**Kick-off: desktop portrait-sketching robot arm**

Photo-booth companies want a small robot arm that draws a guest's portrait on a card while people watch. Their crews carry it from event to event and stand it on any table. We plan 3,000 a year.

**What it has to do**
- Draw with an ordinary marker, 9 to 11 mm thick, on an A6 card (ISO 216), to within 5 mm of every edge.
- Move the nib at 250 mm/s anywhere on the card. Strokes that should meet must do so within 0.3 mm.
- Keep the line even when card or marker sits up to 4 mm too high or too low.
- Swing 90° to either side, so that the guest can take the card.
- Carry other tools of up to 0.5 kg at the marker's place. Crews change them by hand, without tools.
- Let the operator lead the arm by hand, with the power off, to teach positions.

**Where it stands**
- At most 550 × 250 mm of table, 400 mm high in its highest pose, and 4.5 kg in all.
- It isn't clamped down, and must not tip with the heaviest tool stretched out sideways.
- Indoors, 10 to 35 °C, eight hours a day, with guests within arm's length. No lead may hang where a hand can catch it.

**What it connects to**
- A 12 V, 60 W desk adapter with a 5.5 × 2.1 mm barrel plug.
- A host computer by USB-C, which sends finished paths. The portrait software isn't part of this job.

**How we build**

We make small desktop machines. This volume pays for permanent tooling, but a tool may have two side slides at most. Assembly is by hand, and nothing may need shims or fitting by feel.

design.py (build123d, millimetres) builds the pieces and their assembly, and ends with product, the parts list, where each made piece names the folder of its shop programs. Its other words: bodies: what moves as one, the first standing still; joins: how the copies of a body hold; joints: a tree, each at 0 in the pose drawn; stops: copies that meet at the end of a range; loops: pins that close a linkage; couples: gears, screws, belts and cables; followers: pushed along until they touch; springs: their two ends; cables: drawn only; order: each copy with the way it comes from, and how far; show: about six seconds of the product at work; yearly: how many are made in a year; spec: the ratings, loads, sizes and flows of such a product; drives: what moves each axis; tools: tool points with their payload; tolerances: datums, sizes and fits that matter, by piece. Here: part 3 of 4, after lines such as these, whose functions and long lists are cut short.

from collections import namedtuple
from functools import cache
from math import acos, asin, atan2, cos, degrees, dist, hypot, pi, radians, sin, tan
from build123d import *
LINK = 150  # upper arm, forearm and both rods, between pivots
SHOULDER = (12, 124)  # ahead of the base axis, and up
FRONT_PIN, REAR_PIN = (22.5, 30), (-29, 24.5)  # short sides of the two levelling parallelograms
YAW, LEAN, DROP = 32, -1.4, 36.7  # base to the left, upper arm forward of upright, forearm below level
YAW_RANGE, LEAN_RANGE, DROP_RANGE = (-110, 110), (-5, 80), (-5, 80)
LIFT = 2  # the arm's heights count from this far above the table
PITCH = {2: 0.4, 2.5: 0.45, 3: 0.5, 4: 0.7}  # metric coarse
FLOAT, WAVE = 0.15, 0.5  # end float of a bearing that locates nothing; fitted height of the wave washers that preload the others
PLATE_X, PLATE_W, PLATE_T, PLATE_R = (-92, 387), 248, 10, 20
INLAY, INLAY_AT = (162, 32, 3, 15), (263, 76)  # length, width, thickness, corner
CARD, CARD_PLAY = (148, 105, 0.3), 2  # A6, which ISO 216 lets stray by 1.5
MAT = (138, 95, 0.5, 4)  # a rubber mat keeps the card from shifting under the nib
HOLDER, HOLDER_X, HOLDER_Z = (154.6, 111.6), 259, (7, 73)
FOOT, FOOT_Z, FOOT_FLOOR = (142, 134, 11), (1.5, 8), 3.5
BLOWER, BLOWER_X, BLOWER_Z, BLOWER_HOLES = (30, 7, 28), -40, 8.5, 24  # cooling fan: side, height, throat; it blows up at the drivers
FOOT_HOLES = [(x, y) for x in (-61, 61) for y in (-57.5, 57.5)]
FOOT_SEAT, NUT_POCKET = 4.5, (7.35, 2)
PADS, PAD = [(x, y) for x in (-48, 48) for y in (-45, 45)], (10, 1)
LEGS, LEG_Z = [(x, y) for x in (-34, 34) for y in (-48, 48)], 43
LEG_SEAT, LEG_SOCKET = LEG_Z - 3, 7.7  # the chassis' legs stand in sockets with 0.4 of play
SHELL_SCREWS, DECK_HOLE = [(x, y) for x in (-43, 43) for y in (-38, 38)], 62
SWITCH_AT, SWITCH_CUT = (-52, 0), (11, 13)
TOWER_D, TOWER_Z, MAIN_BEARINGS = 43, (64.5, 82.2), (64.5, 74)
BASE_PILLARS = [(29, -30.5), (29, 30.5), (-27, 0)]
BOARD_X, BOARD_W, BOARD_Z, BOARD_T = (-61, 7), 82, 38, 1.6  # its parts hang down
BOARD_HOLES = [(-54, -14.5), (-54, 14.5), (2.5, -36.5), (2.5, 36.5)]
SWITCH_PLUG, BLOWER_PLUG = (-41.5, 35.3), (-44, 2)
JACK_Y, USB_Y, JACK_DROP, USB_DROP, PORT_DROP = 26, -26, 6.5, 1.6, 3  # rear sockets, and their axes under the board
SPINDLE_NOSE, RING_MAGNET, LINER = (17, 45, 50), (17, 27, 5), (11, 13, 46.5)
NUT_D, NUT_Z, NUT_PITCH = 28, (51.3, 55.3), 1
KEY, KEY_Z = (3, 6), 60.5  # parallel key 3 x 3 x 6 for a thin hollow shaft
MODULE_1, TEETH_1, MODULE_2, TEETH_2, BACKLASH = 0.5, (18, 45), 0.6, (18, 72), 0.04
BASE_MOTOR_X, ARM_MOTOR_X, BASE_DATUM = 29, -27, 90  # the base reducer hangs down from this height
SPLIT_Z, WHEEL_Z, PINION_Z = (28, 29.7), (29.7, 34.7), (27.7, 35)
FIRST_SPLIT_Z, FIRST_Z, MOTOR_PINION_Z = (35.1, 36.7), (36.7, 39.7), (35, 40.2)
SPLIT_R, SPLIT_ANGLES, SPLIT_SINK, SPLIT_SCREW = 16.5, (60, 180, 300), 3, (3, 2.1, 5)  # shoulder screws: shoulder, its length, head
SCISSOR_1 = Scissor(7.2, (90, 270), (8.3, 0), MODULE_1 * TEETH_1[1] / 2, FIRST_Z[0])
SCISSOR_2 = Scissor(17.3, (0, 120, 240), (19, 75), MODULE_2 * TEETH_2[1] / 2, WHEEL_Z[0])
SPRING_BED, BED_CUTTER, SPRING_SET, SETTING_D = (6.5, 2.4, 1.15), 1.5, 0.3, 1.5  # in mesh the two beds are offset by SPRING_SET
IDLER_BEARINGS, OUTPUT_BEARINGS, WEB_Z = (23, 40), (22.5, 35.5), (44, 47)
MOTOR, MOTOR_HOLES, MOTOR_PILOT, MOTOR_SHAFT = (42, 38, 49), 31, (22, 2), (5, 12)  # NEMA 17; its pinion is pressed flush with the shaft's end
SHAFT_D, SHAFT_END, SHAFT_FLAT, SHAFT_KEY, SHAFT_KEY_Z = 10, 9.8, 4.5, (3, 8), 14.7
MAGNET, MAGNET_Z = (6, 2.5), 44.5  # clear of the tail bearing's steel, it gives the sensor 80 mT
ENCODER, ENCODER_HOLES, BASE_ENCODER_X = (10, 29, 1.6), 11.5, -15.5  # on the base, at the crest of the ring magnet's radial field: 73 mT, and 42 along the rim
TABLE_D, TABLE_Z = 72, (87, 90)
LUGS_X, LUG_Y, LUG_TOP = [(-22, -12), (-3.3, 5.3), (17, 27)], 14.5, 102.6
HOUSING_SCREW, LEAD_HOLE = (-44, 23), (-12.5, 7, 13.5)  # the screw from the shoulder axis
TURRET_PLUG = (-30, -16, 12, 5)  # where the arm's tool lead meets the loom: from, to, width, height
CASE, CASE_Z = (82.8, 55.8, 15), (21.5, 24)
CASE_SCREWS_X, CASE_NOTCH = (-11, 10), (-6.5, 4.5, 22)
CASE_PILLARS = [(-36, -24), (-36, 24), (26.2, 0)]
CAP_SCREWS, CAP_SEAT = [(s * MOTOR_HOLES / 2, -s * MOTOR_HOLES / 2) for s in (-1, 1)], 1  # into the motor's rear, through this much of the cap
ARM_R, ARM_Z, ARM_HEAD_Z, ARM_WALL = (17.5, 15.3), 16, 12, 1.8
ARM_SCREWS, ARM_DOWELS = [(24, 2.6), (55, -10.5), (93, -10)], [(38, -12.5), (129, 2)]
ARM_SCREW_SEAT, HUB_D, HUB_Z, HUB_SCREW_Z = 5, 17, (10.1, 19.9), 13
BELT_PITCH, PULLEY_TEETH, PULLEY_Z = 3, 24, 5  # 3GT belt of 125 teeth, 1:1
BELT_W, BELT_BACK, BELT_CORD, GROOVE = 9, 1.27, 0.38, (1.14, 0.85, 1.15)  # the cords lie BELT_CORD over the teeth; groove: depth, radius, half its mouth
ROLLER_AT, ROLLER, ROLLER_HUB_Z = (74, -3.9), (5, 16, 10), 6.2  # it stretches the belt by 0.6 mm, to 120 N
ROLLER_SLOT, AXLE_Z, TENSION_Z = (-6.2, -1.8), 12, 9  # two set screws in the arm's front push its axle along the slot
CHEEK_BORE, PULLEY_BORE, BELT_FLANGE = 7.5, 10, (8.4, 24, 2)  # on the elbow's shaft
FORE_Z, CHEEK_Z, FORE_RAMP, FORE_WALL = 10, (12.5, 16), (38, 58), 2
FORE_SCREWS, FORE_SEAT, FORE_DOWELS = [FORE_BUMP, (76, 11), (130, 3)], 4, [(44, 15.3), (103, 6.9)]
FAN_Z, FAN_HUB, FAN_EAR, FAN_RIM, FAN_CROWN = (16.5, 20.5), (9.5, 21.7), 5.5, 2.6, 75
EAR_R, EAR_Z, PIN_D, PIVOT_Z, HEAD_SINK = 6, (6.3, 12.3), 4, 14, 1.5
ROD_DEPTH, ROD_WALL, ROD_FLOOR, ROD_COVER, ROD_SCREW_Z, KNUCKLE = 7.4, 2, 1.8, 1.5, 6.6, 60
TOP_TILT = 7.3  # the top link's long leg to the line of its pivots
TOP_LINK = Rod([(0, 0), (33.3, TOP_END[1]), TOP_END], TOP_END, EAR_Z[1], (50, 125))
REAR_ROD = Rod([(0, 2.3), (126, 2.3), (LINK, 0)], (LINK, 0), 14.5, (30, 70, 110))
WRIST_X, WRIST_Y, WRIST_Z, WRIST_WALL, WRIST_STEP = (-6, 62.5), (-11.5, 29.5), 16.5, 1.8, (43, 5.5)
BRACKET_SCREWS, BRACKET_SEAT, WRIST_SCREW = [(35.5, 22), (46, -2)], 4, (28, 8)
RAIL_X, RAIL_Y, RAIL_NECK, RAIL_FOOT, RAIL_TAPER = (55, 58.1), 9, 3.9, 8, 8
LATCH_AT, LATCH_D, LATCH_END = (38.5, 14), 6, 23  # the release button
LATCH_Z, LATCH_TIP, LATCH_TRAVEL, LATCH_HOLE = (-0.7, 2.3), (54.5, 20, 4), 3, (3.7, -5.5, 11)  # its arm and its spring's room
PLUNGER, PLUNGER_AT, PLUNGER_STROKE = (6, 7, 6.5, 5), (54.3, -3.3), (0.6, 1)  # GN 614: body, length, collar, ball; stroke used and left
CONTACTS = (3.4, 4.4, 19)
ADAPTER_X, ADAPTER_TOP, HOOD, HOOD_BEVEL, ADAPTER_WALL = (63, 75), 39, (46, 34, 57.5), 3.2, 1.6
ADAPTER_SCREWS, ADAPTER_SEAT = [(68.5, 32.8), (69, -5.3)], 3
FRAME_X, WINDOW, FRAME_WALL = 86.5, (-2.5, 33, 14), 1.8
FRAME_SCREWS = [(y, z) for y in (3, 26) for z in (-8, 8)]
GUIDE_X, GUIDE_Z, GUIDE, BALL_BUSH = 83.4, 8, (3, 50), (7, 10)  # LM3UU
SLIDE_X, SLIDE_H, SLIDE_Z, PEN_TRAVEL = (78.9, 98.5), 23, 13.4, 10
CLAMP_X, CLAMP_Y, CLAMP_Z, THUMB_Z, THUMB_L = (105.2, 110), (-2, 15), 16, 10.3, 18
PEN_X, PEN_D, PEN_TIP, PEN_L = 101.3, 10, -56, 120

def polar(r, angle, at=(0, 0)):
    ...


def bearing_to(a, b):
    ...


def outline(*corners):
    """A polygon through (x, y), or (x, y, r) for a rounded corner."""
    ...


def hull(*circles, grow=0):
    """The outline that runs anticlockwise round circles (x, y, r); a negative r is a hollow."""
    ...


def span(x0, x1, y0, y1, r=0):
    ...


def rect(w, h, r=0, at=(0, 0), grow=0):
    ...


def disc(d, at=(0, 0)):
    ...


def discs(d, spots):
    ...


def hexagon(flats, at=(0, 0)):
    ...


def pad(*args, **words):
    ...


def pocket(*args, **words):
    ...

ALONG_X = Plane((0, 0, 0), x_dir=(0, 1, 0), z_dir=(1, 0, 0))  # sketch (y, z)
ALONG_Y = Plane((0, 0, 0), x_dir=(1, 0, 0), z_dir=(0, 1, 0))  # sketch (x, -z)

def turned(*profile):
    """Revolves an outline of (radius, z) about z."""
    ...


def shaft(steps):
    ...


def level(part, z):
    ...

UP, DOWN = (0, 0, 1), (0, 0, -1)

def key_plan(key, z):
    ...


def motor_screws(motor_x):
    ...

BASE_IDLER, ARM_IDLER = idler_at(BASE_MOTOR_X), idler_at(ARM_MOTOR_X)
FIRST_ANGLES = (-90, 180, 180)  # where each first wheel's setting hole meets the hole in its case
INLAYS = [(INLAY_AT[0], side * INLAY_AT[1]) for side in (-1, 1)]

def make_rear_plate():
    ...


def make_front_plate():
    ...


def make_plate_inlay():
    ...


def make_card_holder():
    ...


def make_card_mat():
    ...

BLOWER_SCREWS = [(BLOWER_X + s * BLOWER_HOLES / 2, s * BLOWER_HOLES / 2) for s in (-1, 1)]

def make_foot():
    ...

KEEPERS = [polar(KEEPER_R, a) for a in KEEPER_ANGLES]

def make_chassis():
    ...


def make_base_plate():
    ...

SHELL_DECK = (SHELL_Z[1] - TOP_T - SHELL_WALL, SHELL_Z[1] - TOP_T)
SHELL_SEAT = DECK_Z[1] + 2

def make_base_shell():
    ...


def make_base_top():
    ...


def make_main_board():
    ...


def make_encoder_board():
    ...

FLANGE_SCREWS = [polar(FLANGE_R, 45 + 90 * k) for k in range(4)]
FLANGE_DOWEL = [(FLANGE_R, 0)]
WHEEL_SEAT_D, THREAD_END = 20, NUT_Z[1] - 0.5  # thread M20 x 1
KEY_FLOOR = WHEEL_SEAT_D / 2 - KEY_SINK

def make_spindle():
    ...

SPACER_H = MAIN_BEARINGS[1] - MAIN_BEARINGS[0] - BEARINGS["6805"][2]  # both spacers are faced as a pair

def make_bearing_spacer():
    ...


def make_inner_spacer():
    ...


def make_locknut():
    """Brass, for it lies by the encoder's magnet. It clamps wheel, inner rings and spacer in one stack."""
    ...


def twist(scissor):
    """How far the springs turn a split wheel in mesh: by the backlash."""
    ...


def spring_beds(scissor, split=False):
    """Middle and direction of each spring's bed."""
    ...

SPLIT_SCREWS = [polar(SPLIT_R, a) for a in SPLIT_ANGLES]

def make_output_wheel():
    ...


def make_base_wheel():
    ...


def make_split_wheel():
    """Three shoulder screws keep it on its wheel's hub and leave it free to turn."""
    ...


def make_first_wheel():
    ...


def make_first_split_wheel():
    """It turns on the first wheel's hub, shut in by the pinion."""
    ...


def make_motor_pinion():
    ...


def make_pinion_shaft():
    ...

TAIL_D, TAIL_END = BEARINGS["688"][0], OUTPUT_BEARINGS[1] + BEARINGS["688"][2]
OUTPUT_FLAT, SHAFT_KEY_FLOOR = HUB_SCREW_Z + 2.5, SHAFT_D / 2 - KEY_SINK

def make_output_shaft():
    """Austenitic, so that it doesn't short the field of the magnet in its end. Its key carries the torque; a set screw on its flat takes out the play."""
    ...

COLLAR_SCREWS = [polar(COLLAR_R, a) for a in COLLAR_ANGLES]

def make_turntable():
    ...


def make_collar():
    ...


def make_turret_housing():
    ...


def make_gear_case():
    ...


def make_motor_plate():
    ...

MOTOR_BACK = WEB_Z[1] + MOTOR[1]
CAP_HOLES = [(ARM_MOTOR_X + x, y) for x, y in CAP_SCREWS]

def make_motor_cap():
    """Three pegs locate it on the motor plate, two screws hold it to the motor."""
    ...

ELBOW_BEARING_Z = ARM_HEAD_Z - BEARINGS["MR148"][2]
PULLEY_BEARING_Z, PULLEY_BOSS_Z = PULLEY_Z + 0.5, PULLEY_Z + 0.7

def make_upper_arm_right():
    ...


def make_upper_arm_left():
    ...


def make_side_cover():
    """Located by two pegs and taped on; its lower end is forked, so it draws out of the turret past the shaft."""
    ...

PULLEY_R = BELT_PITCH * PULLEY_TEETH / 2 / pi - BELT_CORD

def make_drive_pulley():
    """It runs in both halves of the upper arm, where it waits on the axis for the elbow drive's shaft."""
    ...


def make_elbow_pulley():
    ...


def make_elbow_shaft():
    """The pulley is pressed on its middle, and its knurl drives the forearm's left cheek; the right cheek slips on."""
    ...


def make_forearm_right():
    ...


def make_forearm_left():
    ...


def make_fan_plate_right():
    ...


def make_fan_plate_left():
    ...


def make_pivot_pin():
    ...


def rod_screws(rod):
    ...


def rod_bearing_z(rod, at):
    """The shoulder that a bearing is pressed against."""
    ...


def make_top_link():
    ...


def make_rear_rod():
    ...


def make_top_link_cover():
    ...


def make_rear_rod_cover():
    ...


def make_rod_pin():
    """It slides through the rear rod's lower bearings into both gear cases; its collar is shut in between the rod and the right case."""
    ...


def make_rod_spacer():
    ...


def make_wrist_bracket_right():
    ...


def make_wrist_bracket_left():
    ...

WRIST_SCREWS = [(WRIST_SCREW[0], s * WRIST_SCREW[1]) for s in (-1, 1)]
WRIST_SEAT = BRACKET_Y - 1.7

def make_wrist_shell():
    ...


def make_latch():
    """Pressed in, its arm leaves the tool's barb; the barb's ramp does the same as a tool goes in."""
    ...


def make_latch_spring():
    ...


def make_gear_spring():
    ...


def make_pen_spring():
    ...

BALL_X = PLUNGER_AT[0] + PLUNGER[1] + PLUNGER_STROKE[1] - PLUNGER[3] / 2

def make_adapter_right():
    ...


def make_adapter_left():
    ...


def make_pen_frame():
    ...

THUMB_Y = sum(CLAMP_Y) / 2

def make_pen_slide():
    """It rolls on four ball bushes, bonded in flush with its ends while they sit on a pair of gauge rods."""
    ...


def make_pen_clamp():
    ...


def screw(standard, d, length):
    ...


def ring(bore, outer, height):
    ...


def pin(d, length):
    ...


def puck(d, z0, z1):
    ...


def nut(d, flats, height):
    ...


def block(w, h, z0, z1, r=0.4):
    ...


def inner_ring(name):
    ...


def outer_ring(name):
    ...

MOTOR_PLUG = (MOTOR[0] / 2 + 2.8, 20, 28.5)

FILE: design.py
def make_motor():
    """NEMA 17: 31 mm between holes, 22 mm pilot. Its back is open, so that the shaft is backed while the pinion is pressed on."""
    side, length, corners = MOTOR
    with BuildPart() as p:
        pad(rect(side, side) & rect(corners, corners).rotate(Axis.Z, 45), 0, length)
        chamfer(level(p, length), 0.8)
        pad(disc(MOTOR_PILOT[0]), 0, -MOTOR_PILOT[1])
        pad(rect(5.6, 14, at=(MOTOR_PLUG[0] - 0.1, 0)), *MOTOR_PLUG[1:])
        pocket(disc(MOTOR_SHAFT[0] + 0.1), -MOTOR_PILOT[1], length)
        pocket(disc(25.4), 8.9, 29.1)
        pocket(discs(3, motor_screws(0)), 0, 4.5)
        pocket(discs(2, CAP_SCREWS), length, length - 4)
    return p.part


def make_rotor():
    with BuildPart() as p:
        shaft([(MOTOR_SHAFT[0], -MOTOR_SHAFT[1], 9), (25, 9, 29), (MOTOR_SHAFT[0], 29, MOTOR[1] - 3.1)])
    return p.part


def make_key(key, z, floor):
    with BuildPart() as p:
        pad(key_plan(key, z), floor, floor + key[0], on=ALONG_X)
    return p.part


def make_split_screw():
    shoulder, length, head = SPLIT_SCREW
    with BuildPart() as p:
        shaft([(2, -1.6, 0), (shoulder, 0, length), (head, length, length + 2)])
        pocket(hexagon(2), length + 2, length + 0.8)
    return p.part


def make_belt():
    with BuildPart() as p:
        loop = [(0, 0, PULLEY_R), (*ROLLER_AT, -ROLLER[1] / 2 - BELT_BACK), (LINK, 0, PULLEY_R)]
        pad(hull(*loop, grow=BELT_BACK) - hull(*loop), -BELT_W / 2, BELT_W / 2)
    return p.part


def make_roller_hub():
    with BuildPart() as p:
        pad(disc(8) - disc(ROLLER[0] + 0.02), 0.1 - ROLLER_HUB_Z, ROLLER_HUB_Z - 0.1)
    return p.part


def make_blower():
    side, height, throat = BLOWER
    with BuildPart() as p:
        pad(rect(side, side, 3) - disc(throat) - discs(3.3, [(x * BLOWER_HOLES / 2, y * BLOWER_HOLES / 2) for x in (-1, 1) for y in (-1, 1)]), 0, height)
        pad(disc(16), 0.5, height)
        pad([rect(throat + 1, 1.5), rect(1.5, throat + 1)], height - 1, height)
    return p.part


def make_plunger():
    body, length, collar, ball = PLUNGER
    with BuildPart() as p:
        shaft([(body, 0, length - 1), (collar, length - 1, length)])
        pocket(disc(ball + 0.05), length, 0.5)
    return p.part


def make_plunger_ball():
    with BuildPart() as p:
        Sphere(PLUNGER[3] / 2)
    return p.part


SWITCH_Z, BUTTON_TRAVEL = (55, 73.9, 77), 1.5


def make_switch():
    with BuildPart() as p:
        pad(rect(*SWITCH_CUT, 1), SWITCH_Z[0], SHELL_DECK[1])
        pad(rect(*SWITCH_CUT, 2, grow=1), SHELL_DECK[1], SWITCH_Z[1])
        side, under = SWITCH_CUT[1] / 2, SHELL_DECK[0]
        pad([outline((s * side, under - 2.8), (s * (side + 0.6), under), (s * side, under)) for s in (-1, 1)], -2, 2, on=ALONG_X)  # snap wings
        pocket(rect(*SWITCH_CUT, 2.5, grow=-0.6), SWITCH_Z[1], SWITCH_Z[1] - 5 - BUTTON_TRAVEL)
    return p.part


def make_button():
    with BuildPart() as p:
        pad(rect(*SWITCH_CUT, 2.5, grow=-0.65), SWITCH_Z[1] - 5, SWITCH_Z[2])
        fillet(level(p, SWITCH_Z[2]), 1)
    return p.part


def make_power_socket():
    """Barrel socket 5.5 x 2.1; x runs inward from the board's edge, z down from the board."""
    with BuildPart() as p:
        pad(span(0, 14, -4.5, 4.5), 0, 11)
        pocket(disc(6.3, (0, JACK_DROP)) - disc(2, (0, JACK_DROP)), 0, 9, on=ALONG_X)
    return p.part


def make_usb_socket():
    with BuildPart() as p:
        pad(rect(8.9, 3.2, 1.2, (0, USB_DROP)), 0, 7.3, on=ALONG_X)
        pocket(rect(8.3, 2.6, 1, (0, USB_DROP)) - rect(6.7, 0.7, at=(0, USB_DROP)), 0, 6.2, on=ALONG_X)
    return p.part


def make_motor_port():
    with BuildPart() as p:
        pad(rect(14.5, 2 * PORT_DROP, at=(0, PORT_DROP)), 0, 7, on=ALONG_X)
        pocket(rect(13, 4.4, at=(0, PORT_DROP)) - [rect(0.5, 0.5, at=(2 * k - 5, PORT_DROP + s)) for k in range(6) for s in (-1, 1)], 0, 5, on=ALONG_X)
    return p.part


def make_contacts():
    with BuildPart() as p:
        pad(rect(CONTACTS[0], CONTACTS[2]), -CONTACTS[1], 0, on=ALONG_Y)
        pad(discs(1, [(0, 2.54 * k) for k in range(-2, 3)]), 0, 1, on=ALONG_Y)
    return p.part


def make_thumbscrew():
    with BuildPart() as p:
        shaft([(3, -THUMB_L, 0), (5.5, 0, 2), (9.5, 2, 4.5)])
    return p.part


def make_marker():
    """A long-nib marker, tip at the origin."""
    r = PEN_D / 2
    with BuildPart() as p:
        turned((0, 0), (0.7, 1, 0.4), (0.7, 19), (2, 19), (2.4, 22), (4.4, 23, 1), (4.6, 34), (r, 34.5), (r, PEN_L - 8), (r - 0.6, PEN_L, 2.5), (0, PEN_L))
    return p.part


# ---- Where things stand
BASE = Pos(0, 0, LIFT)
TURRET = BASE * Rot(0, 0, YAW)
SIDE = TURRET * Plane.XZ.location  # x forward, y up, z to the arm's right
ELBOW = polar(LINK, 90 - LEAN, SHOULDER)
WRIST = polar(LINK, -DROP, ELBOW)
FLIP = Rot(180, 0, 0)
AT_SHOULDER, AT_ELBOW, AT_WRIST = (SIDE * Pos(*at) for at in (SHOULDER, ELBOW, WRIST))
UPPER, FORE = AT_SHOULDER * Rot(0, 0, 90 - LEAN), AT_ELBOW * Rot(0, 0, -DROP)
REAR = AT_SHOULDER * Pos(*REAR_PIN) * Rot(0, 0, 90 - LEAN)
TOP_ROD = AT_ELBOW * Pos(*FRONT_PIN) * Rot(0, 0, -DROP - TOP_TILT)
PIVOTS = [AT_ELBOW * Pos(*FRONT_PIN), AT_ELBOW * Pos(*REAR_PIN), AT_WRIST * Pos(*FRONT_PIN)]
DRIVES = [BASE * Pos(0, 0, BASE_DATUM) * FLIP, AT_SHOULDER, AT_SHOULDER * FLIP]  # base, shoulder, elbow
MOTORS_AT, IDLERS_AT = [(BASE_MOTOR_X, 0), (ARM_MOTOR_X, 0), (ARM_MOTOR_X, 0)], [BASE_IDLER, ARM_IDLER, ARM_IDLER]
PILLARS_AT = [BASE_PILLARS, CASE_PILLARS, CASE_PILLARS]
OUTPUTS = [UPPER, UPPER * FLIP * Rot(0, 0, 180)]  # their flats face the arm's front
AT_ROLLER = UPPER * Pos(*ROLLER_AT)
ENCODERS = [DRIVES[0] * Pos(BASE_ENCODER_X, 0), DRIVES[1], DRIVES[2] * Rot(0, 0, 180)]
UNDER_BOARD = BASE * Pos(0, 0, BOARD_Z)
XH_HIGH, PH_HIGH, VH_HIGH, SH_HIGH, SH_AT = 11, 8, 11, 2.9, 3  # headers with their plugs
MOTOR_PLUGS, ENCODER_PLUGS, TOOL_PLUG = [(-10, 33), (-5, -23), (-5, 23)], [(-23, 0), (-23, -11.5), (-23, 11.5)], (-10.5, -33)
LEFT_RIGHT = (Pos(), FLIP)


def meshing(teeth, angle, line):
    """How the second gear stands, if the first stands at angle and the second lies in the direction line."""
    return line + 180 + 180 / teeth[1] - (angle - line) * teeth[0] / teeth[1]


WHEEL_ANGLES = [-YAW, 0, 0]
WHEELS = [drive * Rot(0, 0, a) for drive, a in zip(DRIVES, WHEEL_ANGLES)]
IDLERS = [drive * Pos(*at) for drive, at in zip(DRIVES, IDLERS_AT)]
FIRSTS = [place * Rot(0, 0, a) for place, a in zip(IDLERS, FIRST_ANGLES)]
PINIONS = [place * Rot(0, 0, meshing(TEETH_2[::-1], a + twist(SCISSOR_2) / 2, bearing_to((0, 0), at))) for place, a, at in zip(IDLERS, WHEEL_ANGLES, IDLERS_AT)]
MOTORS = [drive * Pos(*at) for drive, at in zip(DRIVES, MOTORS_AT)]
MOTOR_PINIONS = [place * Rot(0, 0, meshing(TEETH_1[::-1], a + twist(SCISSOR_1) / 2, bearing_to(idler, at))) for place, a, idler, at in zip(MOTORS, FIRST_ANGLES, IDLERS_AT, MOTORS_AT)]
STATORS = [place * Pos(0, 0, WEB_Z[1]) * Rot(0, 0, a) for place, a in zip(MOTORS, (-90, 0, 0))]
ROD_EYES = [(TOP_ROD, (0, 0), TOP_LINK), (TOP_ROD, TOP_LINK.end, TOP_LINK), (REAR, (0, 0), REAR_ROD), (REAR, REAR_ROD.end, REAR_ROD)]
ROD_BEARINGS = [place * Pos(*at) * side * Pos(0, 0, rod_bearing_z(rod, at)) for place, at, rod in ROD_EYES for side in LEFT_RIGHT]
IDLER_RINGS = [place * Pos(0, 0, z) for place in IDLERS for z in IDLER_BEARINGS]


def aimed(place, at, way=UP):
    """For a screw whose head bears at this point and looks this way."""
    return place * Plane(at, z_dir=way).location


def spring_places(wheels, scissor):
    return [aimed(place, (*polar(-SPRING_BED[0] / 2, a, at), scissor.face), (*polar(1, a), 0)) for place in wheels for at, a in spring_beds(scissor)]


if __name__ == "__main__":
    inlay, encoder_board, split_wheel, first_wheel, motor_pinion, pinion_shaft = make_plate_inlay(), make_encoder_board(), make_split_wheel(), make_first_wheel(), make_motor_pinion(), make_pinion_shaft()
    output_wheel, output_shaft, gear_case, motor_plate, motor_cap = make_output_wheel(), make_output_shaft(), make_gear_case(), make_motor_plate(), make_motor_cap()
    side_cover, first_split_wheel, pivot_pin, pen_spring, gear_spring = make_side_cover(), make_first_split_wheel(), make_pivot_pin(), make_pen_spring(), make_gear_spring()

    motor, rotor, thumbscrew, split_screw, shaft_key = make_motor(), make_rotor(), make_thumbscrew(), make_split_screw(), make_key(SHAFT_KEY, SHAFT_KEY_Z, SHAFT_KEY_FLOOR)
    assembly = Compound(children=[
        Pos() * make_rear_plate(),  # Rear plate-1
        Pos() * make_front_plate(),  # Front plate-1
        *[Pos(*at, PLATE_T - INLAY[2]) * inlay for at in INLAYS],  # Plate inlay
        Pos(HOLDER_X, 0) * make_card_holder(),  # Card holder-1
        Pos(HOLDER_X, 0, HOLDER_Z[1] - MAT[2]) * make_card_mat(),  # Card mat-1
        Pos(HOLDER_X, 0, HOLDER_Z[1]) * block(*CARD[:2], 0, CARD[2], 0),  # Card-1
        *[aimed(Pos(), (*at, 0), DOWN) * screw("ISO10642", 4, 10) for at in FOOT_HOLES],  # Plate screw
        *[BASE * Pos(*at, FOOT_SEAT) * nut(4, 7, 3.2) for at in FOOT_HOLES],  # Plate nut
        BASE * make_foot(),  # Foot-1
        *[BASE * Pos(*at, FOOT_Z[0]) * puck(PAD[0], -PAD[1], 0) for at in PADS],  # Pad
        BASE * Pos(BLOWER_X, 0, BLOWER_Z) * make_blower(),  # Cooling fan-1
        *[aimed(BASE, (*at, BLOWER_Z + BLOWER[1])) * screw("ISO7380", 3, 12) for at in BLOWER_SCREWS],  # Cooling fan screw
        BASE * make_chassis(),  # Chassis-1
        *[aimed(BASE, (*at, LEG_SEAT), DOWN) * screw("ISO4762", 4, 10) for at in LEGS],  # Leg screw
        BASE * make_base_shell(),  # Base shell-1
        *[aimed(BASE, (*at, SHELL_SEAT)) * screw("ISO7380", 3, 6) for at in SHELL_SCREWS],  # Shell screw
        BASE * Pos(0, 0, SHELL_DECK[1]) * make_base_top(),  # Base top-1
        BASE * Pos(*SWITCH_AT) * make_switch(),  # Power switch-1
        BASE * Pos(*SWITCH_AT) * make_button(),  # Power button-1
        UNDER_BOARD * FLIP * Pos(0, 0, -BOARD_T) * make_main_board(),  # Main board-1
        *[aimed(UNDER_BOARD, (*at, 0), DOWN) * screw("ISO7380", 3, 6) for at in BOARD_HOLES],  # Board screw
        UNDER_BOARD * Pos(BOARD_X[0], JACK_Y) * FLIP * make_power_socket(),  # Power socket-1
        UNDER_BOARD * Pos(BOARD_X[0], USB_Y) * FLIP * make_usb_socket(),  # USB socket-1
        UNDER_BOARD * Pos(BOARD_X[0], 0) * FLIP * make_motor_port(),  # Motor port-1
        *[UNDER_BOARD * Pos(*at) * FLIP * block(12.4, 5.8, 0, XH_HIGH) for at in MOTOR_PLUGS],  # Motor plug
        *[UNDER_BOARD * Pos(*at) * FLIP * block(4.5, 9.9, 0, PH_HIGH) for at in ENCODER_PLUGS],  # Encoder plug
        UNDER_BOARD * Pos(*TOOL_PLUG) * FLIP * block(14.9, 5.8, 0, XH_HIGH),  # Tool plug-1
        UNDER_BOARD * Pos(*SWITCH_PLUG) * FLIP * block(7.9, 6.8, 0, VH_HIGH),  # Switch plug-1
        UNDER_BOARD * Pos(*BLOWER_PLUG) * FLIP * block(4.5, 5.9, 0, PH_HIGH),  # Cooling fan plug-1
        *[BASE * Pos(0, 0, z) * outer_ring("6805") for z in MAIN_BEARINGS],  # Spindle bearing outer
        *[BASE * Pos(0, 0, z) * inner_ring("6805") for z in MAIN_BEARINGS],  # Spindle bearing inner
        BASE * Pos(0, 0, MAIN_BEARINGS[1] - SPACER_H) * make_bearing_spacer(),  # Bearing spacer-1
        BASE * Pos(0, 0, MAIN_BEARINGS[1] - SPACER_H) * make_inner_spacer(),  # Inner spacer-1
        *[BASE * Pos(*at, TOWER_Z[0] - 0.5) * ring(3.2, 7, 0.5) for at in KEEPERS],  # Keeper washer
        *[aimed(BASE, (*at, TOWER_Z[0] - 0.5), DOWN) * screw("ISO7380", 3, 5) for at in KEEPERS],  # Keeper screw
        TURRET * make_spindle(),  # Spindle-1
        TURRET * Pos(0, 0, SPINDLE_NOSE[1] - 1) * ring(*LINER),  # Cable liner-1
        TURRET * make_key(KEY, KEY_Z, KEY_FLOOR),  # Key-1
        TURRET * make_locknut(),  # Locknut-1
        TURRET * Pos(0, 0, SPINDLE_NOSE[2] - RING_MAGNET[2]) * ring(*RING_MAGNET),  # Ring magnet-1
        WHEELS[0] * make_base_wheel(),  # Base wheel-1
        DRIVES[0] * make_base_plate(),  # Base motor plate-1
        *[place * output_wheel for place in WHEELS[1:]],  # Output wheel
        *[place * Rot(0, 0, twist(SCISSOR_2)) * split_wheel for place in WHEELS],  # Split wheel
        *[place * Pos(*at, SPLIT_Z[1]) * split_screw for place in WHEELS for at in SPLIT_SCREWS],  # Split screw
        *[place * gear_spring for place in spring_places(WHEELS, SCISSOR_2) + spring_places(FIRSTS, SCISSOR_1)],  # Gear spring
        *[place * pinion_shaft for place in PINIONS],  # Pinion shaft
        *[place * first_wheel for place in FIRSTS],  # First wheel
        *[place * Rot(0, 0, twist(SCISSOR_1)) * first_split_wheel for place in FIRSTS],  # First split wheel
        *[place * outer_ring("684") for place in IDLER_RINGS],  # Idler bearing outer
        *[place * inner_ring("684") for place in IDLER_RINGS],  # Idler bearing inner
        *[place * motor_pinion for place in MOTOR_PINIONS],  # Motor pinion
        *[place * motor for place in STATORS],  # Motor
        *[place * rotor for place in STATORS],  # Rotor
        *[aimed(place, (*at, WEB_Z[0]), DOWN) * screw("ISO4762", 3, 6) for place in MOTORS for at in motor_screws(0)],  # Motor screw
        *[aimed(place, (*at, WEB_Z[1])) * screw("ISO7380", 3, 8) for place, spots in zip(DRIVES, PILLARS_AT) for at in spots],  # Pillar screw
        *[place * Pos(0, 0, WEB_Z[1] + ENCODER[2]) * Rot(0, 180, 0) * encoder_board for place in ENCODERS],  # Encoder board
        *[place * Pos(0, SH_AT, WEB_Z[1] + ENCODER[2]) * block(6, 5.5, 0, SH_HIGH) for place in ENCODERS],  # Encoder socket
        *[aimed(place, (0, s * ENCODER_HOLES, WEB_Z[1] + ENCODER[2])) * screw("ISO7045", 2, 5) for place in ENCODERS for s in (-1, 1)],  # Encoder screw
        TURRET * make_turntable(),  # Turntable-1
        TURRET * Pos(*FLANGE_DOWEL[0], TABLE_Z[1] - 6) * pin(3, 6),  # Flange dowel-1
        *[aimed(TURRET, (*at, TABLE_Z[1])) * screw("ISO7380", 3, 8) for at in FLANGE_SCREWS],  # Flange screw
        TURRET * make_collar(),  # Collar-1
        *[aimed(TURRET, (*at, TABLE_Z[1])) * screw("TAPPING", 2.2, 9.5) for at in COLLAR_SCREWS],  # Collar screw
        TURRET * Pos(sum(TURRET_PLUG[:2]) / 2, 0, TABLE_Z[1]) * block(TURRET_PLUG[1] - TURRET_PLUG[0], TURRET_PLUG[2], 0, TURRET_PLUG[3]),  # Turret plug-1
        TURRET * make_turret_housing(),  # Turret housing-1
        *[place * gear_case for place in DRIVES[1:]],  # Gear case
        *[AT_SHOULDER * Pos(REAR_PIN[0], -REAR_PIN[1]) * side * Pos(0, 0, LUG_Y) * pin(4, 10) for side in LEFT_RIGHT],  # Case dowel
        *[AT_SHOULDER * Pos(x, -REAR_PIN[1]) * side * Pos(0, 0, CASE_Z[1]) * screw("ISO7380", 3, 8) for side in LEFT_RIGHT for x in CASE_SCREWS_X],  # Case screw
        *[AT_SHOULDER * Pos(*HOUSING_SCREW) * side * Pos(0, 0, CASE_Z[1]) * screw("TAPPING", 2.2, 9.5) for side in LEFT_RIGHT],  # Housing screw
        *[place * motor_plate for place in DRIVES[1:]],  # Motor plate
        *[place * motor_cap for place in DRIVES[1:]],  # Motor cap
        *[aimed(place, (*at, MOTOR_BACK + CAP_SEAT)) * screw("ISO7045", 2, 4) for place in DRIVES[1:] for at in CAP_HOLES],  # Cap screw
        *[place * output_shaft for place in OUTPUTS],  # Output shaft
        *[place * shaft_key for place in OUTPUTS],  # Shaft key
        *[place * Pos(0, 0, MAGNET_Z - MAGNET[1]) * puck(MAGNET[0], 0, MAGNET[1]) for place in OUTPUTS],  # Magnet
        *[place * Pos(0, 0, OUTPUT_BEARINGS[0]) * outer_ring("6801") for place in OUTPUTS],  # Output bearing outer
        *[place * Pos(0, 0, OUTPUT_BEARINGS[0]) * inner_ring("6801") for place in OUTPUTS],  # Output bearing inner
        *[place * Pos(0, 0, OUTPUT_BEARINGS[1]) * outer_ring("688") for place in OUTPUTS],  # Tail bearing outer
        *[place * Pos(0, 0, OUTPUT_BEARINGS[1]) * inner_ring("688") for place in OUTPUTS],  # Tail bearing inner
        *[place * Pos(0, 0, TAIL_END) * ring(12.7, 15.8, WAVE) for place in OUTPUTS],  # Tail washer
        UPPER * make_upper_arm_right(),  # Upper arm right-1
        UPPER * make_upper_arm_left(),  # Upper arm left-1
        *[UPPER * Pos(*at, -4) * pin(3, 8) for at in ARM_DOWELS],  # Arm dowel
        *[aimed(UPPER, (*at, -ARM_SCREW_SEAT), DOWN) * screw("ISO4762", 3, 10) for at in ARM_SCREWS],  # Arm screw
        aimed(OUTPUTS[0], (0, -SHAFT_FLAT - 10, HUB_SCREW_Z), (0, -1, 0)) * screw("ISO4026", 4, 10),  # Hub set screw-1
        *[UPPER * side * side_cover for side in LEFT_RIGHT],  # Side cover
        OUTPUTS[1] * make_drive_pulley(),  # Drive pulley-1
        aimed(OUTPUTS[1], (0, -SHAFT_FLAT - 4, HUB_SCREW_Z), (0, -1, 0)) * screw("ISO4026", 4, 4),  # Pulley set screw-1
        *[UPPER * side * Pos(0, 0, PULLEY_BEARING_Z) * outer_ring("6703") for side in LEFT_RIGHT],  # Pulley bearing outer
        *[UPPER * side * Pos(0, 0, PULLEY_BEARING_Z) * inner_ring("6703") for side in LEFT_RIGHT],  # Pulley bearing inner
        FORE * make_elbow_pulley(),  # Elbow pulley-1
        *[FORE * side * Pos(0, 0, PULLEY_Z) * ring(*BELT_FLANGE) for side in LEFT_RIGHT],  # Belt washer
        UPPER * make_belt(),  # Belt-1
        AT_ROLLER * Pos(0, 0, -ROLLER[2] / 2) * ring(8.4, *ROLLER[1:]),  # Roller-1
        AT_ROLLER * make_roller_hub(),  # Roller hub-1
        AT_ROLLER * Pos(0, 0, -AXLE_Z) * pin(ROLLER[0], 2 * AXLE_Z),  # Roller axle-1
        *[aimed(AT_ROLLER, (0, -ROLLER[0] / 2 - 10, s * TENSION_Z), (0, -1, 0)) * screw("ISO4026", 3, 10) for s in (1, -1)],  # Tension screw
        *[AT_ELBOW * side * Pos(0, 0, ELBOW_BEARING_Z) * outer_ring("MR148") for side in LEFT_RIGHT],  # Elbow bearing outer
        *[AT_ELBOW * side * Pos(0, 0, ELBOW_BEARING_Z) * inner_ring("MR148") for side in LEFT_RIGHT],  # Elbow bearing inner
        AT_ELBOW * Pos(0, 0, ARM_HEAD_Z) * ring(8.1, 10.2, WAVE),  # Elbow washer-1
        FORE * FLIP * make_elbow_shaft(),  # Elbow shaft-1
        FORE * make_forearm_right(),  # Forearm right-1
        FORE * make_forearm_left(),  # Forearm left-1
        *[FORE * Pos(*at, -4) * pin(3, 8) for at in FORE_DOWELS],  # Forearm dowel
        *[aimed(FORE, (*at, -FORE_SEAT), DOWN) * screw("ISO4762", 2.5, 12) for at in FORE_SCREWS],  # Forearm screw
        *[FORE * Pos(*at, FORE_SEAT) * nut(2.5, 5, 2) for at in FORE_SCREWS],  # Forearm nut
        AT_ELBOW * make_fan_plate_right(),  # Fan plate right-1
        AT_ELBOW * make_fan_plate_left(),  # Fan plate left-1
        *[AT_ELBOW * side * Pos(0, 0, FAN_Z[0]) * outer_ring("684") for side in LEFT_RIGHT],  # Fan bearing outer
        *[AT_ELBOW * side * Pos(0, 0, FAN_Z[0]) * inner_ring("684") for side in LEFT_RIGHT],  # Fan bearing inner
        *[AT_ELBOW * side * Pos(0, 0, FAN_Z[1]) * screw("ISO7380", 2.5, 4) for side in LEFT_RIGHT],  # Elbow screw
        *[place * pivot_pin for place in PIVOTS],  # Pivot pin
        *[place * side * Pos(0, 0, FAN_Z[1] - HEAD_SINK) * screw("ISO7380", 2.5, 10) for place in PIVOTS[:2] for side in LEFT_RIGHT],  # Fan screw
        *[PIVOTS[2] * side * Pos(0, 0, WRIST_Z + 0.2 - HEAD_SINK) * screw("ISO7380", 2.5, 6) for side in LEFT_RIGHT],  # Ear screw
        TOP_ROD * make_top_link(),  # Top link-1
        TOP_ROD * make_top_link_cover(),  # Top link cover-1
        REAR * make_rear_rod(),  # Rear rod-1
        REAR * make_rear_rod_cover(),  # Rear rod cover-1
        *[aimed(place, (x, rod.path[1][1] - ROD_DEPTH / 2, z), (0, -1, 0)) * screw("TAPPING", 2.2, 6.5) for place, _, rod in ROD_EYES[::2] for x, z in rod_screws(rod)],  # Cover screw
        *[place * outer_ring("684") for place in ROD_BEARINGS],  # Rod bearing outer
        *[place * inner_ring("684") for place in ROD_BEARINGS],  # Rod bearing inner
        REAR * make_rod_pin(),  # Rod pin-1
        REAR * FLIP * make_rod_spacer(),  # Rod spacer-1
        *[AT_WRIST * side * Pos(0, 0, FORE_Z - 4) * outer_ring("684") for side in LEFT_RIGHT],  # Wrist bearing outer
        *[AT_WRIST * side * Pos(0, 0, FORE_Z - 4) * inner_ring("684") for side in LEFT_RIGHT],  # Wrist bearing inner
        AT_WRIST * Pos(0, 0, -14) * pin(4, 28),  # Wrist pin-1
        AT_WRIST * Pos(0, 0, FORE_Z) * ring(4.1, 5.6, WAVE),  # Wrist washer-1
        AT_WRIST * make_wrist_bracket_right(),  # Wrist bracket right-1
        AT_WRIST * make_wrist_bracket_left(),  # Wrist bracket left-1
        *[aimed(AT_WRIST, (*at, BRACKET_SEAT)) * screw("ISO4762", 2.5, 10) for at in BRACKET_SCREWS],  # Bracket screw
        AT_WRIST * make_wrist_shell(),  # Wrist shell-1
        *[aimed(AT_WRIST, (x, WRIST_SEAT, z), (0, -1, 0)) * screw("ISO7380", 2.5, 6) for x, z in WRIST_SCREWS],  # Wrist screw
        AT_WRIST * Pos(sum(RAIL_X) / 2, RAIL_Y - 1.05) * make_contacts(),  # Tool contacts-1
        aimed(AT_WRIST, (*PLUNGER_AT, 0), (1, 0, 0)) * make_plunger(),  # Tool plunger-1
        AT_WRIST * Pos(BALL_X, PLUNGER_AT[1]) * make_plunger_ball(),  # Plunger ball-1
        AT_WRIST * make_latch(),  # Latch-1
        AT_WRIST * Pos(*LATCH_AT, LATCH_HOLE[1]) * make_latch_spring(),  # Latch spring-1
        AT_WRIST * make_adapter_right(),  # Adapter right-1
        AT_WRIST * make_adapter_left(),  # Adapter left-1
        *[aimed(AT_WRIST, (*at, -ADAPTER_SEAT), DOWN) * screw("TAPPING", 2.2, 9.5) for at in ADAPTER_SCREWS],  # Adapter screw
        AT_WRIST * make_pen_frame(),  # Pen frame-1
        *[aimed(AT_WRIST, (ADAPTER_X[1] + FRAME_WALL, *at), (1, 0, 0)) * screw("TAPPING", 2.2, 6.5) for at in FRAME_SCREWS],  # Frame screw
        *[aimed(AT_WRIST, (GUIDE_X, WRIST_Y[0] + 0.25, s * GUIDE_Z), (0, 1, 0)) * pin(*GUIDE) for s in (-1, 1)],  # Guide rod
        *[aimed(AT_WRIST, (GUIDE_X, WINDOW[0] + SLIDE_H, s * GUIDE_Z), (0, 1, 0)) * pen_spring for s in (-1, 1)],  # Pen spring
        AT_WRIST * make_pen_slide(),  # Pen slide-1
        *[aimed(AT_WRIST, (GUIDE_X, WINDOW[0] + y, s * GUIDE_Z), (0, 1, 0)) * ring(GUIDE[0], *BALL_BUSH) for y in (0, SLIDE_H - BALL_BUSH[1]) for s in (-1, 1)],  # Ball bush
        AT_WRIST * make_pen_clamp(),  # Pen clamp-1
        *[aimed(AT_WRIST, (CLAMP_X[1], THUMB_Y, s * THUMB_Z), (1, 0, 0)) * thumbscrew for s in (-1, 1)],  # Thumbscrew
        aimed(AT_WRIST, (PEN_X, PEN_TIP, 0), (0, 1, 0)) * make_marker(),  # Marker-1
    ])


# ---- The product
def spot(place, x=0, y=0, z=0):
    return [round(v, 3) for v in (place * Pos(x, y, z)).position]


def way(place, x=0, y=0, z=0):
    return [round(v, 5) for v in ((place * Pos(x, y, z)).position - place.position).normalized()]


def copies(name, *numbers):
    return [f"{name}-{n}" for n in numbers or (1,)]


def each(name, count, group=0):
    """The copies of one drive, side or link, where each has count of them."""
    return copies(name, *range(group * count + 1, (group + 1) * count + 1))


def ones(*names):
    return [f"{name}-1" for name in names]


def rings(name, *numbers):
    return [f"{name} bearing {part}-{n}" for n in numbers for part in ("outer", "inner")]


def made(material, finish, *names, **words):
    return {name: {"folder": name.lower().replace(" ", "_"), "material": material, "finish": finish, **words} for name in names}


def bought(what, *names, **words):
    return {name: {"bought": what, **words} for name in names}


def bearings(what, *names, **words):
    return bought(what, *[f"{name} bearing {part}" for name in names for part in ("outer", "inner")], **words)


def thread(male, d, pitch, start, end):
    return {"male": male, "d": d, "pitch": pitch, "from": list(start), "to": list(end)}


STEPPER, SWITCH = "stepper motor NEMA 17, 42 x 38, 1.8 deg, 0.4 N m, 1.5 A, 12 V, two M2 holes in its rear", "snap-in latching push switch 11 x 13, 12 V 6 A"
PLUNGER_NAME, ROLLER_NAME = "ball plunger GN 614, 6 x 7, 6 to 12 N", "smooth idler roller 16 x 10 on two ball bearings, bore 5"
BLACK, WHITE, DARK = "#17181a plastic", "#f1f1f3 plastic", "blackened steel"
pieces = {
    **made("PVC", "#e9ebf3 plastic", "Rear plate", "Front plate"),
    **made("acrylic", "#e9ebf3 plastic", "Plate inlay"),
    **made("ABS", "#e9ebf3 plastic", "Card holder"),
    **made("rubber EPDM", "#e9ebf3 plastic", "Card mat"),
    **made("acrylic", "#0c0d0e plastic", "Base top"),
    **made("ABS", WHITE, "Base shell", "Collar", "Turret housing", "Side cover", "Top link cover", "Rear rod cover", "Wrist shell", "Adapter right", "Adapter left"),
    **made("ABS", BLACK, "Motor cap", "Pen frame"),
    **made("acetal (POM)", BLACK, "Latch", "Rod spacer"),
    **made("aluminium A380", "#1b1c1f paint", "Foot", "Upper arm right", "Upper arm left", "Forearm right", "Forearm left", "Fan plate right", "Fan plate left", "Top link", "Rear rod", "Wrist bracket right", "Wrist bracket left"),
    **made("aluminium A380", "aluminium", "Chassis", "Base motor plate", "Turntable", "Motor plate"),
    **made("aluminium A380", "#d5d6d9 paint", "Gear case"),
    **made("aluminium 6061-T6", "aluminium", "Spindle", threads=[thread(True, WHEEL_SEAT_D, NUT_PITCH, (0, 0, SPINDLE_NOSE[2]), (0, 0, THREAD_END))]),
    **made("aluminium 6061-T6", "aluminium", "Bearing spacer", "Inner spacer", "Drive pulley", "Elbow pulley"),
    **made("brass C360", "brass", "Locknut", threads=[thread(False, WHEEL_SEAT_D, NUT_PITCH, (0, 0, NUT_Z[0]), (0, 0, NUT_Z[1]))]),
    **made("aluminium 6063-T6", "#1b1c1f anodised aluminium", "Pen slide", "Pen clamp"),
    **made("steel C45", "steel", "Base wheel", "Output wheel", "Split wheel", "Pinion shaft", "Motor pinion"),
    **made("alloy steel 42CrMo4", "steel", "First wheel", "First split wheel", "Elbow shaft"),  # from quenched and tempered bar
    **made("stainless steel 303", "stainless steel", "Output shaft", "Pivot pin"),  # from cold-drawn bar
    **made("spring steel", "steel", "Gear spring"),
    **made("stainless steel 304", "stainless steel", "Latch spring", "Pen spring"),
    **made("FR4", "green", "Main board", "Encoder board"),
    **made("steel C45", DARK, "Rod pin"),
    **bought(STEPPER, "Motor", finish=DARK, material="steel", grams=215,
             threads=[*[thread(False, 3, PITCH[3], (*at, 0), (*at, 4.5)) for at in motor_screws(0)], *[thread(False, 2, PITCH[2], (*at, MOTOR[1]), (*at, MOTOR[1] - 4)) for at in CAP_SCREWS]]),
    **bought(STEPPER, "Rotor", finish="steel", material="steel", grams=65),
    **bought(SWITCH, "Power switch", finish=BLACK, material="PA6", grams=4),
    **bought(SWITCH, "Power button", finish="#cfe3dc plastic", material="PC", grams=1),
    **bought("fan 30 x 30 x 7, 12 V 0.6 W, 6 m3/h", "Cooling fan", finish=BLACK, material="PBT-GF30", grams=6),
    **bought("barrel socket 5.5 x 2.1, 12 V 5 A", "Power socket", finish=BLACK, material="PA6", grams=2),
    **bought("USB-C socket, 16 pins", "USB socket", finish="stainless steel", material="stainless steel", grams=1),
    **bought("box header 2 x 6, 2 mm pitch, angled", "Motor port", finish=BLACK, material="PA6", grams=1),
    **bought("JST XH header and keyed plug, 4 pins, 3 A", "Motor plug", finish=WHITE, material="PA6", grams=1),
    **bought("JST PH header and keyed plug, 4 pins", "Encoder plug", finish=WHITE, material="PA6", grams=0.5),
    **bought("JST XH header and keyed plug, 5 pins, 3 A", "Tool plug", finish=WHITE, material="PA6", grams=1),
    **bought("JST VH header and keyed plug, 2 pins, 10 A", "Switch plug", finish=WHITE, material="PA6", grams=1.5),
    **bought("JST PH header and keyed plug, 2 pins", "Cooling fan plug", finish=WHITE, material="PA6", grams=0.3),
    **bought("keyed wire-to-wire plug and socket, 5 pins, 2 mm pitch, 3 A", "Turret plug", finish=WHITE, material="PA6", grams=1),
    **bought("JST SH header and keyed plug, 4 pins", "Encoder socket", finish=WHITE, material="PA6", grams=0.2),
    **bought("spring contact strip, 5 pins, 2.54 mm pitch, 3 A", "Tool contacts", finish=BLACK, material="PA6", grams=1),
    **bought("ring magnet 17 x 27 x 5, N35, magnetised across", "Ring magnet", finish="nickel", material="steel", grams=13),
    **bought("disc magnet 6 x 2.5, N35, magnetised across", "Magnet", finish="nickel", material="steel", grams=0.5),
    **bought("slit PVC sleeving 11 x 13, cut to length", "Cable liner", finish=BLACK, material="PVC", grams=2.3),
    **bought("parallel key 3 x 3 x 6", "Key", finish="steel", material="steel", grams=0.4),
    **bought("parallel key 3 x 3 x 8", "Shaft key", finish="steel", material="steel", grams=0.5),
    **bought("shoulder screw M2 x 1.6, shoulder 3 x 2.1", "Split screw", finish="steel", material="steel", grams=0.4, threads=[thread(True, 2, PITCH[2], (0, 0, 0), (0, 0, -1.6))]),
    **bought("timing belt 375-3GT-9, steel cords", "Belt", finish="black rubber", material="rubber", grams=9),
    **bought(ROLLER_NAME, "Roller", finish="aluminium", material="aluminium", grams=4),
    **bought(ROLLER_NAME, "Roller hub", finish="steel", material="steel", grams=3),
    **bought("washer DIN 9021 M8, 8.4 x 24 x 2", "Belt washer", finish="zinc steel", material="steel", grams=6),
    **bought("wave washer 12.7 x 15.8, 1.2 high when free, 25 N", "Tail washer", finish="steel", material="spring steel", grams=0.1),
    **bought("wave washer 8.1 x 10.2, 0.9 high when free, 20 N", "Elbow washer", finish="steel", material="spring steel", grams=0.05),
    **bought("wave washer 4.1 x 5.6, 0.8 high when free, 12 N", "Wrist washer", finish="steel", material="spring steel", grams=0.02),
    **bought(PLUNGER_NAME, "Tool plunger", "Plunger ball", finish="stainless steel", material="stainless steel", grams=0.5),
    **bought("linear ball bearing LM3UU 3 x 7 x 10", "Ball bush", finish="steel", material="bearing steel", grams=1.4),
    **bought("hardened and ground shaft 3 h5 x 50", "Guide rod", finish="stainless steel", material="stainless steel 420", grams=2.7),
    **bought(f"knurled thumbscrew M3 x {THUMB_L}", "Thumbscrew", finish="nickel", material="steel", grams=2.7, threads=[thread(True, 3, PITCH[3], (0, 0, 0), (0, 0, -THUMB_L))]),
    **bought("long-nib marker 10 x 120", "Marker", finish=BLACK, material="PP", grams=8),
    **bought("A6 card, 300 g/m2", "Card", finish="white paper", material="card", grams=4.7, prop=True),
    **bought("FOOT 10x1", "Pad"),
    **bearings("BEARING 6805", "Spindle"), **bearings("BEARING 6801", "Output"), **bearings("BEARING 688", "Tail"), **bearings("BEARING 684", "Idler", "Fan", "Rod", "Wrist"),
    **bearings("ball bearing MR148ZZ 8 x 14 x 4", "Elbow", finish="steel", material="bearing steel", grams=1),
    **bearings("ball bearing 6703ZZ 17 x 23 x 4", "Pulley", finish="steel", material="bearing steel", grams=2),
    # Set screws, the locknut and all screws of the moving links go in with medium threadlocker; the gears are greased.
    **bought("ISO10642 M4x10", "Plate screw", finish=DARK), **bought("ISO4032 M4", "Plate nut", finish=DARK), **bought("ISO4762 M4x10", "Leg screw"),
    **bought("ISO7380 M3x6", "Shell screw", "Board screw"), **bought("ISO7380 M3x5", "Keeper screw"), **bought("ISO7089 M3", "Keeper washer"),
    **bought("ISO7380 M3x8", "Pillar screw", "Flange screw", "Case screw"), **bought("ISO4762 M3x6", "Motor screw"), **bought("ISO4762 M3x10", "Arm screw"),
    **bought("ISO7380 M3x12", "Cooling fan screw"), **bought("ISO4762 M2.5x12", "Forearm screw", finish=DARK), **bought("ISO4032 M2.5", "Forearm nut", finish=DARK),
    **bought("ISO4762 M2.5x10", "Bracket screw", finish=DARK), **bought("ISO7380 M2.5x4", "Elbow screw", finish=DARK), **bought("ISO7380 M2.5x10", "Fan screw", finish=DARK),
    **bought("ISO7380 M2.5x6", "Ear screw", "Wrist screw", finish=DARK), **bought("ISO7045 M2x5", "Encoder screw"), **bought("ISO7045 M2x4", "Cap screw", finish=DARK),
    **bought("ISO4026 M4x10", "Hub set screw", finish=DARK), **bought("ISO4026 M4x4", "Pulley set screw", finish=DARK), **bought("ISO4026 M3x10", "Tension screw", finish=DARK),
    **bought("TAPPING 2.2x9.5", "Collar screw", "Housing screw", "Adapter screw"), **bought("TAPPING 2.2x6.5", "Cover screw", "Frame screw"),
    **bought("ISO2338 3x6", "Flange dowel"), **bought("ISO2338 3x8", "Arm dowel", "Forearm dowel"), **bought("ISO2338 4x10", "Case dowel"),
    **bought("ISO2338 4x28", "Wrist pin"), **bought("ISO2338 5x24", "Roller axle"),  # h8: they slide through their bearings
}

AXES = ("base", "shoulder", "elbow")
PLATES, WHEEL_COPIES = ["Base motor plate-1", "Motor plate-1", "Motor plate-2"], ["Base wheel-1", "Output wheel-1", "Output wheel-2"]


def wheel_set(k):
    return [WHEEL_COPIES[k], *each("Gear spring", 3, k)]


def first_springs(k):
    return copies("Gear spring", 10 + 2 * k, 11 + 2 * k)


def output_set(k):
    return [*wheel_set(k), f"Output shaft-{k}", f"Shaft key-{k}", f"Magnet-{k}", f"Output bearing inner-{k}", f"Tail bearing inner-{k}"]


def reducer_case(k):
    return [f"Gear case-{k}", PLATES[k], f"Motor cap-{k}", f"Motor-{k + 1}", f"Encoder board-{k + 1}", f"Encoder socket-{k + 1}", f"Output bearing outer-{k}", f"Tail bearing outer-{k}", f"Tail washer-{k}", f"Case dowel-{k}", f"Housing screw-{k}",
            *each("Motor screw", 4, k), *each("Pillar screw", 3, k), *each("Encoder screw", 2, k), *each("Idler bearing outer", 2, k), *each("Case screw", 2, k - 1), *each("Cap screw", 2, k - 1)]


Split = namedtuple("Split", "name on place scissor moving pinion springs")
SPLITS = [split for k, (axis, carrier) in enumerate(zip(AXES, ("turret", "upper arm", "pulley"))) for split in (
    Split(f"{axis} split wheel", carrier, WHEELS[k], SCISSOR_2, [f"Split wheel-{k + 1}", *each("Split screw", 3, k)], f"Pinion shaft-{k + 1}", each("Gear spring", 3, k)),
    Split(f"{axis} first split wheel", f"{axis} idler", FIRSTS[k], SCISSOR_1, [f"First split wheel-{k + 1}"], f"Motor pinion-{k + 1}", first_springs(k)))]

bodies = {
    "base": [],
    "turret": [*ones("Spindle", "Cable liner", "Inner spacer", "Key", "Locknut", "Ring magnet", "Turntable", "Flange dowel", "Collar", "Turret plug", "Turret housing", "Rod pin", "Rod spacer"), *wheel_set(0), *each("Spindle bearing inner", 2), *each("Flange screw", 4), *each("Collar screw", 3),
               *reducer_case(1), *reducer_case(2), *copies("Rod bearing inner", 5, 6)],
    "upper arm": [*ones("Upper arm right", "Upper arm left", "Hub set screw", "Belt", "Roller hub", "Roller axle"), *output_set(1), *each("Arm dowel", 2), *each("Arm screw", 3), *each("Tension screw", 2), *each("Side cover", 2),
                  *each("Pulley bearing outer", 2), *each("Elbow bearing outer", 2)],
    "pulley": [*ones("Drive pulley", "Pulley set screw"), *each("Pulley bearing inner", 2), *output_set(2)],
    "roller": ["Roller-1"],
    "forearm": [*ones("Forearm right", "Forearm left", "Elbow shaft", "Elbow pulley", "Elbow washer"), *each("Belt washer", 2), *each("Forearm dowel", 2), *each("Forearm screw", 3), *each("Forearm nut", 3),
                *each("Elbow bearing inner", 2), *each("Fan bearing inner", 2), *each("Elbow screw", 2), *each("Wrist bearing outer", 2)],
    "fan": [*ones("Fan plate right", "Fan plate left"), *each("Fan bearing outer", 2), *each("Pivot pin", 2), *each("Fan screw", 4), *copies("Rod bearing inner", 1, 2, 7, 8)],
    "top link": [*ones("Top link", "Top link cover"), *each("Cover screw", 4), *each("Rod bearing outer", 4)],
    "rear rod": [*ones("Rear rod", "Rear rod cover"), *copies("Cover screw", *range(5, 11)), *each("Rod bearing outer", 4, 1)],
    "wrist": [*ones("Wrist bracket right", "Wrist bracket left", "Wrist shell", "Wrist pin", "Wrist washer", "Tool contacts", "Tool plunger", "Latch spring"), "Pivot pin-3", *each("Ear screw", 2), *each("Bracket screw", 2), *each("Wrist screw", 2),
              *each("Wrist bearing inner", 2), *copies("Rod bearing inner", 3, 4)],
    "latch": ["Latch-1"],
    "plunger": ["Plunger ball-1"],
    "tool": [*ones("Adapter right", "Adapter left", "Pen frame"), *each("Adapter screw", 2), *each("Frame screw", 4), *each("Guide rod", 2), *each("Pen spring", 2)],
    "pen": [*ones("Pen slide", "Pen clamp", "Marker"), *each("Ball bush", 4), *each("Thumbscrew", 2)],
    "button": ["Power button-1"],
    **{f"{axis} idler": [f"Pinion shaft-{k + 1}", f"First wheel-{k + 1}", *first_springs(k), *each("Idler bearing inner", 2, k)] for k, axis in enumerate(AXES)},
    **{f"{axis} rotor": [f"Rotor-{k + 1}", f"Motor pinion-{k + 1}"] for k, axis in enumerate(AXES)},
    **{split.name: split.moving for split in SPLITS},
}


def joined(how, first, *others):
    return [[first, other, how] for other in others]


joins = [
    *joined("glue", "Front plate-1", "Rear plate-1", "Card holder-1", *each("Plate inlay", 2)), ["Card mat-1", "Card holder-1", "glue"], ["Card-1", "Card mat-1", "rests"],
    *joined("glue", "Foot-1", *each("Pad", 4)), ["Power switch-1", "Base shell-1", "snap"],
    ["Base top-1", "Base shell-1", "glue"], ["Side cover-1", "Upper arm right-1", "glue"], ["Side cover-2", "Upper arm left-1", "glue"], ["Turret plug-1", "Turntable-1", "glue"],  # double-sided tape, which peels for service
    *joined("solder", "Main board-1", *ones("Power socket", "USB socket", "Motor port", "Tool plug", "Switch plug", "Cooling fan plug"), *each("Motor plug", 3), *each("Encoder plug", 3)),
    *joined("press", "Chassis-1", *each("Spindle bearing outer", 2)),
    *joined("press", "Spindle-1", *each("Spindle bearing inner", 2), "Flange dowel-1"), *joined("glue", "Spindle-1", "Ring magnet-1", "Cable liner-1"),
    *[j for k in range(3) for j in (*joined("press", f"Pinion shaft-{k + 1}", f"First wheel-{k + 1}", *each("Idler bearing inner", 2, k)), [f"Motor pinion-{k + 1}", f"Rotor-{k + 1}", "press"],
                                    [f"Encoder socket-{k + 1}", f"Encoder board-{k + 1}", "solder"])],
    *[j for k in (1, 2) for j in (*joined("press", f"Output shaft-{k}", WHEEL_COPIES[k], f"Output bearing inner-{k}", f"Tail bearing inner-{k}"), [f"Magnet-{k}", f"Output shaft-{k}", "glue"],
                                  [f"Case dowel-{k}", "Turntable-1", "press"], [f"Pulley bearing inner-{k}", "Drive pulley-1", "press"])],
    *[[f"{bearing} bearing outer-{k}", f"{link} {side}-1", "press"] for k, side in ((1, "right"), (2, "left")) for bearing, link in (("Elbow", "Upper arm"), ("Wrist", "Forearm"), ("Fan", "Fan plate"))],
    ["Elbow pulley-1", "Elbow shaft-1", "press"], ["Elbow shaft-1", "Forearm left-1", "press"],  # the cheek on a knurl
    ["Wrist pin-1", "Wrist bracket left-1", "press"], ["Tool plunger-1", "Wrist bracket left-1", "glue"],
    *joined("press", "Upper arm right-1", *each("Arm dowel", 2)), *joined("press", "Forearm right-1", *each("Forearm dowel", 2)), *joined("glue", "Pen slide-1", *each("Ball bush", 4)),
    *joined("press", "Top link-1", *each("Rod bearing outer", 4)), *joined("press", "Rear rod-1", *each("Rod bearing outer", 4, 1)),
    *joined("glue", "Pen frame-1", *each("Guide rod", 2)), ["Marker-1", "Pen clamp-1", "clamp"],
]

RIGHT, LEFT, AHEAD = way(SIDE, z=1), way(SIDE, z=-1), way(SIDE, 1)


def hinge(name, on, moves, place, axis=LEFT, **words):
    return {"name": name, "type": "hinge", "on": on, "moves": moves, "at": spot(place), "axis": list(axis), **words}


def slide(name, on, moves, place, axis, travel, start=0, **words):
    return {"name": name, "type": "slide", "on": on, "moves": moves, "at": spot(place), "axis": list(axis), "range": [start, travel], **words}


def from_pose(limits, pose):
    return [round(limit - pose, 1) for limit in limits]


joints = [
    hinge("base", "base", "turret", BASE * Pos(0, 0, MAIN_BEARINGS[1]), UP, range=from_pose(YAW_RANGE, YAW)),
    hinge("shoulder", "turret", "upper arm", AT_SHOULDER, range=from_pose(LEAN_RANGE, LEAN)),
    # The elbow is driven at the shoulder, so its angle counts from the level, as the forearm's does on the fan.
    hinge("elbow", "turret", "pulley", AT_SHOULDER, range=from_pose(DROP_RANGE, DROP), after={"shoulder": 25}),  # the controller keeps 26 to 142 degrees between the links
    hinge("roller", "upper arm", "roller", AT_ROLLER),
    hinge("rear rod", "turret", "rear rod", REAR),
    hinge("fan", "rear rod", "fan", PIVOTS[1]),
    hinge("forearm", "fan", "forearm", AT_ELBOW),
    hinge("top link", "fan", "top link", TOP_ROD),
    hinge("wrist", "forearm", "wrist", AT_WRIST),
    slide("latch", "wrist", "latch", AT_WRIST * Pos(*LATCH_AT), LEFT, LATCH_TRAVEL),
    slide("plunger", "wrist", "plunger", AT_WRIST * Pos(BALL_X, PLUNGER_AT[1]), way(SIDE, -1), PLUNGER_STROKE[1], -PLUNGER_STROKE[0]),
    slide("tool", "wrist", "tool", AT_WRIST * Pos(RAIL_X[1], LATCH_TIP[1]), UP, 25, comes_out=True, after={"latch": LATCH_TRAVEL}, holds_by=["Latch-1", "Adapter right-1"]),
    slide("pen", "tool", "pen", AT_WRIST * Pos(GUIDE_X, THUMB_Y), UP, PEN_TRAVEL),
    slide("button", "base", "button", BASE * Pos(*SWITCH_AT, SWITCH_Z[1]), DOWN, BUTTON_TRAVEL),
    *[hinge(f"{axis} {part}", "turret" if k else "base", f"{axis} {part}", places[k] * Pos(0, 0, FIRST_Z[0]), LEFT if k else UP) for k, axis in enumerate(AXES) for part, places in (("idler", IDLERS), ("rotor", MOTORS))],
    # forced back, a split wheel crosses its own backlash, then takes the pinion across the wide part's
    *[hinge(split.name, split.on, split.name, split.place * Pos(0, 0, split.scissor.face), way(split.place, z=1), range=[-round(2 * twist(split.scissor), 2), 0]) for split in SPLITS],
]


def put(what, source=None, travel=60, **words):
    return {"put": [what] if isinstance(what, str) else what, **({"from": list(source), "travel": travel} if source else {}), **words}


def group(name, *steps):
    return {"group": name, "steps": list(steps)}


def reducer_steps(k):
    """Wheel, intermediate gear, and the motor on its plate: each is built aside. Bearings are pressed on by their inner rings."""
    out, back, n = way(DRIVES[k], z=1), way(DRIVES[k], z=-1), k + 1
    on_shaft = [put(f"Output shaft-{k}", back), put(rings("Output", k), back), put([*rings("Tail", k), f"Magnet-{k}"], out), put(f"Shaft key-{k}", way(OUTPUTS[k - 1], 1))] if k else []
    return [
        group(f"wheel {n}", put(WHEEL_COPIES[k]), put(each("Gear spring", 3, k), back), put(f"Split wheel-{n}", back), put(each("Split screw", 3, k), out), *on_shaft),
        group(f"idler {n}", put(f"First wheel-{n}"), put(first_springs(k), back), put(f"First split wheel-{n}", back), put(f"Pinion shaft-{n}", back), put(rings("Idler", 2 * n - 1), back), put(rings("Idler", 2 * n), out)),
        group(f"encoder {n}", put(f"Encoder board-{n}"), put(f"Encoder socket-{n}", out)),
        group(f"stepper {n}", put([f"Motor-{n}", f"Rotor-{n}"]), put(f"Motor pinion-{n}", back)),
        group(f"motor {n}", put(PLATES[k]), *[put(f"Tail washer-{k}", back)] * bool(k), put(f"@encoder {n}", out), put(each("Encoder screw", 2, k), out), put(f"@stepper {n}", out), put(each("Motor screw", 4, k), back)),
    ]


def closing_steps(k):
    """The outer rings slide into their seats. Each setting pin is drawn once its wheel is in mesh, the first wheel's through the case."""
    out = way(DRIVES[k], z=1)
    return [put(f"@idler {k + 1}", out, 90), put(f"@motor {k + 1}", out, 90), put(each("Pillar screw", 3, k), out, 90)]
